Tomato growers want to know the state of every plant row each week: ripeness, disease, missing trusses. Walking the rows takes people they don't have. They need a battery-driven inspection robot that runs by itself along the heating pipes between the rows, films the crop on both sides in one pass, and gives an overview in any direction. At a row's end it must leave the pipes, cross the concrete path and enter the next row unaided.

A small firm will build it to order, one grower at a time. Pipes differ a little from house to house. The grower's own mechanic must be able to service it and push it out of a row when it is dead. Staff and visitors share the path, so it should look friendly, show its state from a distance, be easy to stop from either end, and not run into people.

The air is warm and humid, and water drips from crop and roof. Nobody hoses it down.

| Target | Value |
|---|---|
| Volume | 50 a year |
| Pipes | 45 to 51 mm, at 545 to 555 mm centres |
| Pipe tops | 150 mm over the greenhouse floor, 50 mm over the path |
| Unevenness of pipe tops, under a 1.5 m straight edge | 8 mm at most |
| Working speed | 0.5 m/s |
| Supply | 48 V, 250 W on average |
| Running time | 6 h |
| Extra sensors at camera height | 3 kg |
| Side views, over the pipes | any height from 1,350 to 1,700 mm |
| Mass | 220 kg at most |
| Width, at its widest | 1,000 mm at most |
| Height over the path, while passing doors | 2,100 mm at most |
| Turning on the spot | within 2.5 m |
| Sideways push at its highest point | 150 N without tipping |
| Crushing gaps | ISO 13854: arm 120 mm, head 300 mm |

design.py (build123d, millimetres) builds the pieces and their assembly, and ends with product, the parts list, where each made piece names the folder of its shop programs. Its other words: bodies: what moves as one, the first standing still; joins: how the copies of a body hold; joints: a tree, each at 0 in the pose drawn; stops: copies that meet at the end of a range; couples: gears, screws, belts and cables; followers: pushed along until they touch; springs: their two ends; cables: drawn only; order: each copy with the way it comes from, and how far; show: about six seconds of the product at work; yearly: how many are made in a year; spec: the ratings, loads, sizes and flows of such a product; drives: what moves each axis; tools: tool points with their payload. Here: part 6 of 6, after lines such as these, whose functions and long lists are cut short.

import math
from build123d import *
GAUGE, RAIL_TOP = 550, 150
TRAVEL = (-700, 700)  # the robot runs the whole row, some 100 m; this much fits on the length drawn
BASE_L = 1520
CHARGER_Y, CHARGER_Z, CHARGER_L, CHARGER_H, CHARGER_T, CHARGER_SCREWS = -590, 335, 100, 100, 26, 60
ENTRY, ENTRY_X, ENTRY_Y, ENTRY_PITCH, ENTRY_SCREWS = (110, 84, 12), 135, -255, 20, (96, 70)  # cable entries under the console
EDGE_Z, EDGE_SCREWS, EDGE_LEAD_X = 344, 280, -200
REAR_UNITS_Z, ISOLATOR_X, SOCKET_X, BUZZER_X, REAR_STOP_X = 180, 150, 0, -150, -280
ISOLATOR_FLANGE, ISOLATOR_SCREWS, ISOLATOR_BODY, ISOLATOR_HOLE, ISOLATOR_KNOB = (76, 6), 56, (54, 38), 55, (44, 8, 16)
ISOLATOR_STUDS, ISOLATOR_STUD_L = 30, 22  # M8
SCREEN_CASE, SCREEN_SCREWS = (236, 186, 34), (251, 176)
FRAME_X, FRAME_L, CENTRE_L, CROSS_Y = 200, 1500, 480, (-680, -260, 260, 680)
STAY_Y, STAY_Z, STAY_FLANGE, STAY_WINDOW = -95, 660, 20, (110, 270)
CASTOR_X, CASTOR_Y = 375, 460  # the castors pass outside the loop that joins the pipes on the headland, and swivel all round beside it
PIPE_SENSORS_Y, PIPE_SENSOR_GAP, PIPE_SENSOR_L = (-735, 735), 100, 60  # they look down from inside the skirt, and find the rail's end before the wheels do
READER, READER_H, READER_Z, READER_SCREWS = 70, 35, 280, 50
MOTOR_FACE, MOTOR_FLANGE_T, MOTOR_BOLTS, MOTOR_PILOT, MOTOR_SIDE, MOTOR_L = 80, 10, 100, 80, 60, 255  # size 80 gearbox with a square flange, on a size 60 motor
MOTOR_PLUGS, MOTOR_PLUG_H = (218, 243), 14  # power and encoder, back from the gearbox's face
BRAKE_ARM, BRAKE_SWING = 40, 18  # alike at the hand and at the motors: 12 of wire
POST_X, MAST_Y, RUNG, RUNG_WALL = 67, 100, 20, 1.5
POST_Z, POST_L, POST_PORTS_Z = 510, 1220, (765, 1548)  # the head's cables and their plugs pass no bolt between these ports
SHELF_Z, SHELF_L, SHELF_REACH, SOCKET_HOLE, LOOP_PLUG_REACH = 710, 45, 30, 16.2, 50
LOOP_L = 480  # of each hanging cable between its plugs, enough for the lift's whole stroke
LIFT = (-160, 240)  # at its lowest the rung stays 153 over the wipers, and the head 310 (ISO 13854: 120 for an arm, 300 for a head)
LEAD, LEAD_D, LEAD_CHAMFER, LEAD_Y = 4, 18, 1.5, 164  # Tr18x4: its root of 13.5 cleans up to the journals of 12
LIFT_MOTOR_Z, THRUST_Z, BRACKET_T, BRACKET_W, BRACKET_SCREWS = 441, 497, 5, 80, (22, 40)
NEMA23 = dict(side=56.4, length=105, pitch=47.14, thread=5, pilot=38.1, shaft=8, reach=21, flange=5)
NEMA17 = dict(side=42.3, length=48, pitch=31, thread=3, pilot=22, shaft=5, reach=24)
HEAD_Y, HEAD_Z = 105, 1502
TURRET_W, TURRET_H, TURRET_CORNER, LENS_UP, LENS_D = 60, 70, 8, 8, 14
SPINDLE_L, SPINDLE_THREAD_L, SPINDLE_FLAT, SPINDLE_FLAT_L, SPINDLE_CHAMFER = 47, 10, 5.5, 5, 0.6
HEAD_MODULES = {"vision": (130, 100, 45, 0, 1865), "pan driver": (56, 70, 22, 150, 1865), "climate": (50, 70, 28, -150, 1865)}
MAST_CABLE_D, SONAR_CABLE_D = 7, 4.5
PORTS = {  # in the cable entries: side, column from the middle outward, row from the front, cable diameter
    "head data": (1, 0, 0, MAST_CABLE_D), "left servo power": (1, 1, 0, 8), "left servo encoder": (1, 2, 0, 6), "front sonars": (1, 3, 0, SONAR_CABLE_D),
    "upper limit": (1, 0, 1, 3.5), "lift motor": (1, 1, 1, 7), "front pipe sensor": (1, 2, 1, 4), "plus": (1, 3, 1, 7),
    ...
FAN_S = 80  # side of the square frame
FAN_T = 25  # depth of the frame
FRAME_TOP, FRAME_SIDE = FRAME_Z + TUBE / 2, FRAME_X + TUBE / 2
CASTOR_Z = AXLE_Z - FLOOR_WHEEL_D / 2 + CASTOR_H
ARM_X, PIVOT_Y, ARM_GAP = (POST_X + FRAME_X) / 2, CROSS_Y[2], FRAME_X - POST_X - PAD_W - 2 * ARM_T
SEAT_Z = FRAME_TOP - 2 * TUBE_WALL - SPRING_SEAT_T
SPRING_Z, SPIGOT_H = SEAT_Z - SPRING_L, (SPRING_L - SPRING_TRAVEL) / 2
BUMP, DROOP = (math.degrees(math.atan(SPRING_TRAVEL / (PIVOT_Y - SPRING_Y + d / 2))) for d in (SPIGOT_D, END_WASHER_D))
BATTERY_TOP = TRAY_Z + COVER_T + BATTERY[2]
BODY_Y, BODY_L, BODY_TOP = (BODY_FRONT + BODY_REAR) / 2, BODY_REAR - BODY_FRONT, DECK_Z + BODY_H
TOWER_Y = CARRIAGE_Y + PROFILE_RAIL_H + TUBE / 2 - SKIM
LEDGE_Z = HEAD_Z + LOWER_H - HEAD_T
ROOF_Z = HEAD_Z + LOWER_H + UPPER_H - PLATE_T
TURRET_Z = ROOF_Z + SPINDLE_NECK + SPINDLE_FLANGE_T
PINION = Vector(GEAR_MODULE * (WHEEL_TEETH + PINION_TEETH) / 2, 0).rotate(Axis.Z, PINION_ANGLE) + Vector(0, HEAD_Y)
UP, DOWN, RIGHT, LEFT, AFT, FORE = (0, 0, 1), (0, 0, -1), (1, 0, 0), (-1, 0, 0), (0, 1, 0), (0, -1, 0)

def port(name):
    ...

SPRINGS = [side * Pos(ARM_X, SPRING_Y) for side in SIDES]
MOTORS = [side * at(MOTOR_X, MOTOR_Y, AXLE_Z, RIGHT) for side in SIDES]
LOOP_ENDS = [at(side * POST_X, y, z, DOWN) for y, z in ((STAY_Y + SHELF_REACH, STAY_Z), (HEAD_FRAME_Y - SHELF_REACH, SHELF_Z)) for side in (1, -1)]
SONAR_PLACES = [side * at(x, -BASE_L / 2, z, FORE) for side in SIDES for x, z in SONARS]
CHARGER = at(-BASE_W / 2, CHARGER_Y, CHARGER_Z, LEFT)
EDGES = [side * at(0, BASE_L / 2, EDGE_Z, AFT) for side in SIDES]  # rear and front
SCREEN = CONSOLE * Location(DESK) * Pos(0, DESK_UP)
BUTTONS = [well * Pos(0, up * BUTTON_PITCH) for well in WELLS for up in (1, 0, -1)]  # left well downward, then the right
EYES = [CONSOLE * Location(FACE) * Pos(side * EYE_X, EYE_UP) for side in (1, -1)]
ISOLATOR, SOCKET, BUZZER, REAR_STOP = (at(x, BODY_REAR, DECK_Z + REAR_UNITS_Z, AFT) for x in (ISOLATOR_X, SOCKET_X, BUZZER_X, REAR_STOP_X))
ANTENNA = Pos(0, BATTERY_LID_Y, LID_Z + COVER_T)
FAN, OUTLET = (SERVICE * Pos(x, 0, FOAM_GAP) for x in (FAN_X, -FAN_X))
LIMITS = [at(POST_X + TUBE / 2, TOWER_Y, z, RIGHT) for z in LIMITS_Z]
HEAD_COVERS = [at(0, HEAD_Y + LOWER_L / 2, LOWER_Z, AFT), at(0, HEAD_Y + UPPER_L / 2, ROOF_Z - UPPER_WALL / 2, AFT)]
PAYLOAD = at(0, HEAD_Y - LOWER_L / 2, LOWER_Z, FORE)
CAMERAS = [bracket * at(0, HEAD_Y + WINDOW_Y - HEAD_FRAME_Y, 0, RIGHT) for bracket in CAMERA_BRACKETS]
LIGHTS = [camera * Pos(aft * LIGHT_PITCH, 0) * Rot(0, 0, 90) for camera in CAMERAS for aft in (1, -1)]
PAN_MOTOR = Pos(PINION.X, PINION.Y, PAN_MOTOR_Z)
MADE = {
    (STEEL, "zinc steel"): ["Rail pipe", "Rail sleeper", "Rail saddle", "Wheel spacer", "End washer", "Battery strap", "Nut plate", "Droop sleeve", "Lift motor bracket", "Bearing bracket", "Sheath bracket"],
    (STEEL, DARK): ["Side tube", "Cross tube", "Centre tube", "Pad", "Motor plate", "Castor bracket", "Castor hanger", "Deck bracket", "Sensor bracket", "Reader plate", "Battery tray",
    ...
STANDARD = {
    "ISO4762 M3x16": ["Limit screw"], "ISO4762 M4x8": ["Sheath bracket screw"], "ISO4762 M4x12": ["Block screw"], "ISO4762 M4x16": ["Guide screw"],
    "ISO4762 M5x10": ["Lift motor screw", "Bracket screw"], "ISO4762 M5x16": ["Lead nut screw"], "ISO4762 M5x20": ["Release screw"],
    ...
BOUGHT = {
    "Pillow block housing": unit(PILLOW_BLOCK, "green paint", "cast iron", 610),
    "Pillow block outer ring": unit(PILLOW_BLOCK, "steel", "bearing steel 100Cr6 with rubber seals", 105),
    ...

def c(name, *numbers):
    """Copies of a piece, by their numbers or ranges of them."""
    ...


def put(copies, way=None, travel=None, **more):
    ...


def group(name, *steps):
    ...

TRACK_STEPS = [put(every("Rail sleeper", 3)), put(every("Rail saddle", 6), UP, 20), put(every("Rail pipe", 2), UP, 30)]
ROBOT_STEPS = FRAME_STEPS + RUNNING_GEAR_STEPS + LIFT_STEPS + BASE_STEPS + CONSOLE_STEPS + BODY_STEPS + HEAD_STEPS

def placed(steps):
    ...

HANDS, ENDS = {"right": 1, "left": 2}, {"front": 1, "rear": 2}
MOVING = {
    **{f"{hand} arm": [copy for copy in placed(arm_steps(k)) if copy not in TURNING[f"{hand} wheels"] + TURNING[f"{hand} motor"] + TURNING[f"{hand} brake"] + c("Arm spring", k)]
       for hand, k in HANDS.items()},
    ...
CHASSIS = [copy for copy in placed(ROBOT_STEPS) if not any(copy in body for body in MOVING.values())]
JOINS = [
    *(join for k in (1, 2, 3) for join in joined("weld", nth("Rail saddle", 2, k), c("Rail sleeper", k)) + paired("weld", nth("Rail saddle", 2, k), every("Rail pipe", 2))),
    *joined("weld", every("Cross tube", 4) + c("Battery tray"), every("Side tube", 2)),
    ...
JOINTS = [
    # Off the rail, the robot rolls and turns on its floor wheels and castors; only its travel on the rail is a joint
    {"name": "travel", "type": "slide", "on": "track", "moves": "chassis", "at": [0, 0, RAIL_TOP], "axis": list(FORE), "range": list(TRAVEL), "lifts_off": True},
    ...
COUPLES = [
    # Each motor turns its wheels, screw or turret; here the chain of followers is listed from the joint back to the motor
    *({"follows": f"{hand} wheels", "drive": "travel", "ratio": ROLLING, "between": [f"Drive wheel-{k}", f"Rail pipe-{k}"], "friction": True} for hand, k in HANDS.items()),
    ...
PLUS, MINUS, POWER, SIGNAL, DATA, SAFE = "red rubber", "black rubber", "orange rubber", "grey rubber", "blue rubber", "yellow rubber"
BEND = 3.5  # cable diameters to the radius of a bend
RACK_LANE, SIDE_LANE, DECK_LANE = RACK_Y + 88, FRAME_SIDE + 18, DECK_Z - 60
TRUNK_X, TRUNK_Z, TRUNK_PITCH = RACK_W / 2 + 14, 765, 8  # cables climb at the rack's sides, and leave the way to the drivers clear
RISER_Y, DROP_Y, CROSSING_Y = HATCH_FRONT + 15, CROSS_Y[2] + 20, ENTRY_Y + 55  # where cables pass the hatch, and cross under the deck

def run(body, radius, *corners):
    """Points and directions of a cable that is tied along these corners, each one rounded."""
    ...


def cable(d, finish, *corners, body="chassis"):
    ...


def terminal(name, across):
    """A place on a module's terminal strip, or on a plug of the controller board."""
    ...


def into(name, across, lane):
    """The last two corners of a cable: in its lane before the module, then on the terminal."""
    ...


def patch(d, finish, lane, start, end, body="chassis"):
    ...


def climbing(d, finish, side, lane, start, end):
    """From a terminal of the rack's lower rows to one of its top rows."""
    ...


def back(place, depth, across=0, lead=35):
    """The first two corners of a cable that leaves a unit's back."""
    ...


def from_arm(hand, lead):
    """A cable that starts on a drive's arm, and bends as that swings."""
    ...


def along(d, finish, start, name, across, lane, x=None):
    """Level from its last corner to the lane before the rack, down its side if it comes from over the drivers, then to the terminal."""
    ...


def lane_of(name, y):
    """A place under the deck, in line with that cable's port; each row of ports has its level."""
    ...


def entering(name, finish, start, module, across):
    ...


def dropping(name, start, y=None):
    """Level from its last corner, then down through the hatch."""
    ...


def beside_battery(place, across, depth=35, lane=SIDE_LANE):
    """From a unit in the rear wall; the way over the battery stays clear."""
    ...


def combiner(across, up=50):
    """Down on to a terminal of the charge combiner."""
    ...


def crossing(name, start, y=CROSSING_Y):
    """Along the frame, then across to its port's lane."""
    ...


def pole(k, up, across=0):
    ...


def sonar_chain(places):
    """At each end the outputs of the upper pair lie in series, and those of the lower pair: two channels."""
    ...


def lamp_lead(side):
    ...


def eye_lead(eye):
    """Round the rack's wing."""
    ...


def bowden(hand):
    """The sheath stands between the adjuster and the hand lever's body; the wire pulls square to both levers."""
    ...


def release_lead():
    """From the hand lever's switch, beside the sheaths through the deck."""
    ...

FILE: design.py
def mast_cables(name, finish, module, place, across):
    """To the socket on the stay; a loop that hangs from there to the mast's socket; and from that up the post to the head."""
    side = PORTS[name][0]
    fixed, moving = (end.position for end in LOOP_ENDS[side < 0::2])
    x, foot, (low, high) = fixed.X, lane_of(name, CROSSING_Y), POST_PORTS_Z
    stay = [fixed + Vector(0, 0, 10), (x, fixed.Y, STAY_Z + 62), (x, RISER_Y, STAY_Z + 62), (x, RISER_Y, foot.Z), foot]
    start, end, radius = fixed.Z - LOOP_PLUG_REACH, moving.Z - LOOP_PLUG_REACH, (moving.Y - fixed.Y) / 2
    bend = (start + end + math.pi * radius - LOOP_L) / 2
    hanging = [(fixed.Y, start, DOWN), (fixed.Y, bend, DOWN), (fixed.Y + radius, bend - radius, AFT), (moving.Y, bend, UP)]  # it is tied nowhere between its plugs
    loop = [*(["chassis", [x, y, z], list(way)] for y, z, way in hanging), ["mast", [x, moving.Y, end], list(UP)]]
    return [entering(name, finish, stay, module, place), {"d": MAST_CABLE_D, "finish": finish, "through": loop},
            cable(MAST_CABLE_D, finish, moving + Vector(0, 0, 10), (x, moving.Y, low), (x, MAST_Y + 11, low), (x, MAST_Y - 11, high), (x, HEAD_LANE, high),
                  (terminal("vision", across).X, HEAD_LANE, LEDGE_Z), *into("vision", across, HEAD_LANE), body="mast")]


def head_lead(d, finish, place, across, plug=0):
    return cable(d, finish, *back(place, plug, 0, 25), *into("vision", across, HEAD_LANE + 12), body="mast")


HEAD_LANE = HEAD_Y + 60
PLUG_PLACES = [(motor * Pos(0, MOTOR_SIDE / 2 + MOTOR_PLUG_H, -z)).position for motor in MOTORS for z in MOTOR_PLUGS]
MOTOR_LEADS = [(hand, kind, finish, side * across) for hand, side in zip(HANDS, (-1, 1)) for kind, finish, across in (("power", POWER, 22), ("encoder", "green rubber", 32))]
ISOLATOR_DEPTH = ISOLATOR_BODY[1] + ISOLATOR_STUD_L
TOP_CAMERA_LEAD = (run("turret", BEND * 3, (0, HEAD_Y, TURRET_Z + TURRET_H / 2 + LENS_UP - 16), (0, HEAD_Y, ROOF_Z - SPINDLE_L - 2))
                   + run("mast", BEND * 3, (0, HEAD_LANE, HEAD_MODULES["vision"][4] + 40), *into("vision", 0, HEAD_LANE)))
CABLES = [
    # 48 V
    cable(7, PLUS, *pole(2, REAR_UNITS_Z + 4), *back(ISOLATOR, ISOLATOR_DEPTH, ISOLATOR_STUDS / 2, 40)[::-1]),
    entering("plus", PLUS, dropping("plus", beside_battery(ISOLATOR, -ISOLATOR_STUDS / 2, ISOLATOR_DEPTH)), "fuses", 12), entering("minus", MINUS, dropping("minus", pole(0, 70)), "fuses", 4),
    cable(7, POWER, *back(SOCKET, 35, 0, 52), combiner(0)[1]), cable(7, POWER, *combiner(25)[::-1], *pole(1, 92)[::-1]),
    cable(7, POWER, *back(CHARGER, 0, 0, 70), (-SIDE_LANE - 20, CHARGER_Y + 100, DECK_LANE), (-SIDE_LANE - 20, CROSS_Y[2] - 5, DECK_LANE), (-FRAME_X, CROSS_Y[2] - 5, DECK_LANE),
          (-FRAME_X, CROSS_Y[2] - 5, combiner(0)[0][2]), combiner(-FRAME_X)[0], *combiner(-25)),
    patch(7, PLUS, -310, ("fuses", -6), ("first contactor", -13)), patch(7, PLUS, -310, ("first contactor", 4), ("second contactor", 4)),
    patch(7, PLUS, -246, ("second contactor", -6), ("drive fuses", -4)), patch(7, MINUS, -256, ("fuses", -26), ("drive fuses", 6)),
    patch(3.5, PLUS, -230, ("first contactor", -4), ("precharge", -10)), patch(3.5, PLUS, -322, ("precharge", -2), ("second contactor", -14)),
    patch(7, POWER, -312, ("drive fuses", -16), ("right servo", 28)), patch(5, POWER, -276, ("drive fuses", 28), ("lift driver", -4)),
    patch(7, POWER, -266, ("drive fuses", 17), ("left servo", -26)), climbing(6, POWER, -1, -322, ("chopper", -15), ("drive fuses", -28)),
    climbing(5, POWER, 1, -304, ("24 V", 20), ("fuses", 20)), climbing(5, POWER, 1, -318, ("12 V", 20), ("fuses", 28)),
    # Motors: power with brake, and encoder; the brakes' hand release
    *(from_arm(hand, entering(f"{hand} servo {kind}", finish, [plug, (plug.X, plug.Y, DECK_LANE - 30)], f"{hand} servo", across)) for (hand, kind, finish, across), plug in zip(MOTOR_LEADS, PLUG_PLACES)),
    *bowden("right"), *bowden("left"),
    entering("lift motor", POWER, [*((0, LEAD_Y + y, LIFT_MOTOR_Z - 62) for y in (NEMA23["side"] / 2, 80)), lane_of("lift motor", LEAD_Y + 80)], "lift driver", 8),
    # 24 V and 12 V
    patch(5, POWER, -330, ("24 V", -20), ("breaker", 22)), patch(4, POWER, -322, ("breaker", 6), ("supply", 0)), climbing(6, POWER, -1, -300, ("breaker", -20), ("safety inputs", -34)),
    along(4, POWER, back(SCREEN * Pos(0, 60), SCREEN_CASE[2], 80), "breaker", 14, -246, TRUNK_X),
    patch(4, POWER, -322, ("12 V", -20), ("computer", -56)), patch(4, POWER, -335, ("12 V", 0), ("radio", 0)),
    # Stop circuit
    along(4, SAFE, back(BUTTONS[5], 48, 0, 25), "safety inputs", 34, -292), along(3.5, SIGNAL, back(BUTTONS[4], 48, 0, 25), "safety inputs", 42, -312),
    entering("rear stop", SAFE, dropping("rear stop", beside_battery(REAR_STOP, 0, 48, SIDE_LANE + 14)), "safety inputs", -8),
    entering("safety edge", SAFE, crossing("safety edge", [*back(EDGES[0], 0, -EDGE_LEAD_X, 30), (-SIDE_LANE + 8, CROSS_Y[3] - 40, DECK_LANE - 15)], CROSSING_Y + 15), "safety inputs", 0),
    entering("front edge", SAFE, [*back(EDGES[1], 0, EDGE_LEAD_X, 30), *((-SIDE_LANE + 8, y, lane_of("front edge", y).Z) for y in (CROSS_Y[0] + 40, port("front edge").Y))], "safety inputs", 16),
    entering("release", SAFE, crossing("release", release_lead(), CROSSING_Y + 30), "safety inputs", 8), climbing(3.5, SAFE, -1, -314, ("chopper", 15), ("safety inputs", -48)),
    *(patch(d, SAFE, lane, ("safety relay", start), end) for d, lane, start, end in (
        (5, -304, -32, ("right servo", 42)), (3.5, -312, -8, ("lift driver", 20)), (5, -304, 48, ("left servo", -14)),
        (3.5, -296, 40, ("first contactor", 14)), (3.5, -236, 24, ("second contactor", 14)), (3.5, -300, 32, ("precharge", 10)))),
    climbing(4, SIGNAL, -1, -308, ("safety", 0), ("safety inputs", -42)),
    # Data
    climbing(4, DATA, -1, -328, ("drives", 0), ("right servo", -42)), patch(4, DATA, -288, ("right servo", 14), ("lift driver", -26)), patch(4, DATA, -330, ("lift driver", 30), ("left servo", -42)),
    entering("floor camera", DATA, crossing("floor camera", [(-3, -CASTOR_Y, z) for z in (CASTOR_Z, FRAME_TOP + 20)], ENTRY_Y - 70), "floor", 0),
    cable(4, DATA, (3, -CASTOR_Y, CASTOR_Z), (3, -CASTOR_Y, DECK_LANE - 20), (-30, -CROSS_Y[2], DECK_LANE - 20), (-3, STAY_Y + 15, DECK_LANE - 20), (-3, 0, FRAME_TOP + 20), (-3, 0, READER_Z)),
    cable(4, DATA, (3, 0, READER_Z), *((x, y, FRAME_TOP + 20) for x, y in ((3, 0), (ARM_X - 15, 0), (ARM_X - 15, CROSS_Y[2]))), (ARM_X - 15, CROSS_Y[2], BATTERY_TOP + 72), *pole(1, 60, 8)[::-1]),
    patch(4, DATA, -318, ("serial", 0), ("computer", -48)), patch(5, DATA, -310, ("radio", 18), ("computer", -30)),
    along(5, DATA, back(SCREEN * Pos(0, 60), SCREEN_CASE[2], 60), "computer", 0, -238, TRUNK_X),
    entering("antenna", MINUS, dropping("antenna", back(ANTENNA, 35)), "radio", -18),
    # Panel, lamps, buzzer and fan
    *(along(3.5, SIGNAL, back(BUTTONS[k], 48, 0, 25), name, 0, lane) for k, (name, lane) in enumerate((("run", -236), ("mode", -334), ("speed", -344), ("key", -228)))),
    *(along(3.5, SIGNAL, eye_lead(EYES[k - 1]), f"{hand} eye", 0, -342 + 4 * k) for hand, k in HANDS.items()),
    *(entering(f"{hand} lamp", SIGNAL, dropping(f"{hand} lamp", lamp_lead(side), RISER_Y + 6), f"{hand} lamp", 0) for hand, side in zip(HANDS, (1, -1))),
    entering("buzzer", SIGNAL, dropping("buzzer", beside_battery(BUZZER, 0)), "buzzer", 0),
    cable(3, SIGNAL, *((FAN * Pos(0, -FAN_S / 2 - y, 1 - FAN_T)).position for y in (0, 200)), *into("fan", 0, -280)),
    # Sensors
    *sonar_chain(SONAR_PLACES[:4]), *sonar_chain(SONAR_PLACES[4:]),
    entering("front sonars", SIGNAL, crossing("front sonars", [*back(SONAR_PLACES[3], 25, 3, 20), (SIDE_LANE + 12, 45 - BASE_L / 2, DECK_LANE - 30)], ENTRY_Y - 70), "safety inputs", 24),
    entering("rear sonars", SIGNAL, crossing("rear sonars", [*back(SONAR_PLACES[7], 25, 3, 20), (-SIDE_LANE - 8, BASE_L / 2 - 45, DECK_LANE - 30)]), "safety inputs", -26),
    *(entering(name, SIGNAL, crossing(name, [(GAUGE / 2, y, z) for z in (RAIL_TOP + PIPE_SENSOR_GAP + PIPE_SENSOR_L, lane_of(name, y).Z - 10)]), name, 0)
      for name, y in zip(("front pipe sensor", "rear pipe sensor"), PIPE_SENSORS_Y)),
    entering("lower limit", SIGNAL, [*((LIMITS[0] * Pos(x, 0, 5)).position for x in (13, 36)), lane_of("lower limit", TOWER_Y + 36)], "lower limit", 0),
    entering("upper limit", SIGNAL, [*((LIMITS[1] * Pos(x, 0, 5)).position for x in (13, 36)), (POST_X + 25, TOWER_Y + 36, BODY_TOP - 60), lane_of("upper limit", TOWER_Y + 50)], "upper limit", 0),
    # Mast and head
    *mast_cables("head supply", POWER, "safety inputs", -17, -14), *mast_cables("head data", DATA, "computer", -40, 14),
    cable(3, SIGNAL, *back(HEAD_COVERS[0], 4, 0, 46), (0, HEAD_LANE + 15, LEDGE_Z + 15), *into("climate", -10, HEAD_LANE + 15), body="mast"),
    *(head_lead(5, DATA, place, side * 28, LOOP_PLUG_REACH) for side, place in zip((1, -1), CAMERAS)),
    *(head_lead(3.5, SIGNAL, place, (1, -1)[k // 2] * (36, 42)[k % 2]) for k, place in enumerate(LIGHTS)),
    patch(4, POWER, HEAD_LANE - 10, ("vision", 56), ("pan driver", -15), "mast"), patch(4, SIGNAL, HEAD_LANE - 10, ("vision", -56), ("climate", 0), "mast"),
    cable(5, POWER, *((PAN_MOTOR * Pos(0, y, 8 - NEMA17["length"])).position for y in (NEMA17["side"] / 2, HEAD_LANE - PINION.Y)), *into("pan driver", 12, HEAD_LANE), body="mast"),
    {"d": 3, "finish": DATA, "through": TOP_CAMERA_LEAD},
]

product = {
    "name": "Greenhouse pipe-rail inspection robot",
    "yearly": 50,
    "pieces": {
        **{name: {"folder": name.lower().replace(" ", "_"), "material": material, "finish": finish} for (material, finish), names in MADE.items() for name in names},
        **{name: {"bought": standard} for standard, names in STANDARD.items() for name in names},
        **BOUGHT,
    },
    "bodies": {"track": placed(TRACK_STEPS), "chassis": CHASSIS, **MOVING},
    "joins": JOINS,
    "joints": JOINTS,
    "stops": [
        {"joint": "lift", "at": LIFT[0], "between": ["Lead nut-1", "Buffer-1"]}, {"joint": "lift", "at": LIFT[1], "between": ["Nut block-1", "Buffer-2"]},
        {"joint": "release", "at": 0, "between": ["Release lever-1", "Brake release-1"]}, {"joint": "release", "at": BRAKE_SWING, "between": ["Release lever-1", "Push handle-1"]},
        *({"joint": f"{hand} arm", "at": angle, "between": pair} for hand, k in HANDS.items()
          for angle, pair in ((-BUMP, c("Spring spigot", k, k + 2)), (DROOP, c("Spring foot", k) + c("End washer", k + 6)))),
    ],
    "springs": [{"copy": f"Arm spring-{k}", "from": [f"{hand} arm", list((SPRINGS[k - 1] * Pos(0, 0, SPRING_Z)).position)], "to": ["chassis", list((SPRINGS[k - 1] * Pos(0, 0, SEAT_Z)).position)]}
                for hand, k in HANDS.items()],
    "followers": [{"joint": f"{hand} arm", "between": [f"Drive wheel-{k}", f"Rail pipe-{k}"], "toward": 1} for hand, k in HANDS.items()],
    "couples": COUPLES,
    "drives": [
        *({"joint": f"{hand} wheels", "by": [f"Gearmotor case-{k}", f"Gearmotor shaft-{k}"], "rated": 28, "peak": 80, "speed": 720, "brake": True} for hand, k in HANDS.items()),
        {"joint": "lift", "by": ["Lift motor-1", "Lift motor shaft-1"], "rated": 500, "peak": 900, "speed": 50},
        {"joint": "pan", "by": ["Pan motor-1", "Pan motor shaft-1"], "rated": 0.6, "peak": 1.2, "speed": 30},
    ],
    "tools": [{"on": "Head lower wrap-1", "at": list(PAYLOAD.position), "payload_kg": 3}],
    # 48 V: battery (60 A) - isolator, by lugs on its two studs - first fuse block (50, 10 and 5 A), on 10 mm2 cores.
    #   50 A fuse - two contactors in series - second fuse block: 20 A and 4 mm2 to each servo driver (12 A rated; 28 A for seconds at its peak), 7.5 A and 1.5 mm2 to the lift driver (5.6 A),
    #   7.5 A and 2.5 mm2 to the brake chopper. This takes pulses of 20 A at 60 V, 5.3 A rms for the two seconds of a stop; shorted it draws 17 A and blows its fuse.
    #   The precharge relay bridges the second contactor through 22 ohm (2.5 A) for half a second before it closes.
    #   Each servo driver feeds its motor and brake by the orange cable and reads its encoder by the green; the lift motor's cable carries both.
    # Charging: contact and socket each pass a 25 A fuse and an ideal diode in the combiner, then go to the battery's charge port (20 A). Neither inlet is ever live from inside.
    # 24 V 6.3 A: converter on the 10 A fuse - branch breaker: 1 A to the touch panel, 2 A to the controller board, 2 A to the safety relay, and 4 A past the relay's terminals
    #   to the head, by the cable in the left post. Its connectors are T-coded and those of the Ethernet X-coded, so the two loops can't be crossed.
    #   The board switches the eyes, shoulder lamps, run lamp, buzzer and fan, and reads the limit switches, pipe sensors, selectors, key, run button and the safety relay's state.
    #   The vision computer feeds the side cameras by their Ethernet leads, the light bars and the climate transmitter. The second pair in the head's cable, which the safety relay switches,
    #   goes on from its terminals to the pan driver (2 A); this feeds the pan motor and reads its encoder.
    # 12 V 5 A: converter on the 5 A fuse - computer and radio. 5 V 0.5 A and 3.3 V are made on the board; the top camera takes 5 V by USB, through the spindle.
    # Stop: the console stop, the rear stop, both safety edges, the switch of the brake release and the chopper's thermal cut-out each have their inputs on the safety relay.
    #   At once it opens the lift driver's STO inputs and cuts the pan driver; the lift's screw locks itself. It has the servo drivers brake, and at standstill, after 2 s at most,
    #   drops both contactors, and the wheel brakes close. It resets only if both mirror contacts have closed and the brake release is home.
    # Sonars: their outputs are closed while the way is clear; an obstacle or a broken line opens them. The far field (1.5 m for the upper pair; 0.8 m for the lower, short of the pipes)
    #   only limits travel toward that end to a creep of 15 rpm at the wheels, 0.12 m/s on the rail and 0.2 m/s on the path.
    #   The drives keep to 0.5 m/s on the rail, and the relay trips at 0.55 m/s, from where a full stop takes 0.36 m on wet pipe (0.5 m/s2, 0.1 s to react).
    #   The near field, 0.3 m, bars travel toward that end, so a turn on the spot needs a circle of 2.2 m. From a creep the robot stops in 60 mm, within the 80 that the safety edge gives.
    #   The yellow cable of each servo driver carries its stop and creep inputs and its encoder output, from which the safety relay watches the speed; if it is too high, the relay stops the robot.
    #   Where either pipe sensor sees no pipe, the relay allows only the creep; the lines of both sensors pass straight through the board to it.
    # Guidance: on the path the floor camera follows a tape with position codes up to each rail. In a row, tags and encoders give the place; the last metre is run at a creep,
    #   and a pipe sensor sees the end 115 mm before the first wheels do.
    # CAN, one line: left servo - lift driver - right servo - board - floor camera - tag reader - battery, terminated in the two ends; vision computer - pan driver.
    # RS-232: board - computer. Ethernet: computer - radio, touch panel, and the head by the cable in the right post.
    # Service: the battery lifts out under its own lid; the three drivers, the safety relay, fuses and contactors are changed through the service opening; the lift is greased through the cowl's doors;
    #   a floor wheel comes out behind its cover, and a whole drive drops out by two screws. The console comes off by its screws, and leaves the rack standing free.
    #   Without power, the lever on the push handle opens both brakes while it is squeezed; let go, they close.
    # Wet: console and head are closed, and the console's fan blows filtered air through it. The posts are capped and drain at their feet; a gasket closes the head's floor round them,
    #   and grommets grip the cables. Body and base only shed drips and drain below; the electric units in them are sealed.
    "cables": CABLES,
    "order": [*TRACK_STEPS, group("robot", *ROBOT_STEPS), put(["@robot"], UP, 100)],
    "show": [
        {"move": {"travel": TRAVEL[1] / 2, "lift": LIFT[0], "pan": 90}, "seconds": 2},
        {"light": True, "seconds": 0.5},
        {"move": {"travel": TRAVEL[1], "lift": LIFT[1], "pan": -90}, "seconds": 2.5},
        {"move": {"travel": 0, "lift": 0, "pan": 0}, "seconds": 2},
    ],
    "spec": {"grams": 188000, "volts": 48, "watts": 250, "run_hours": 6},
}
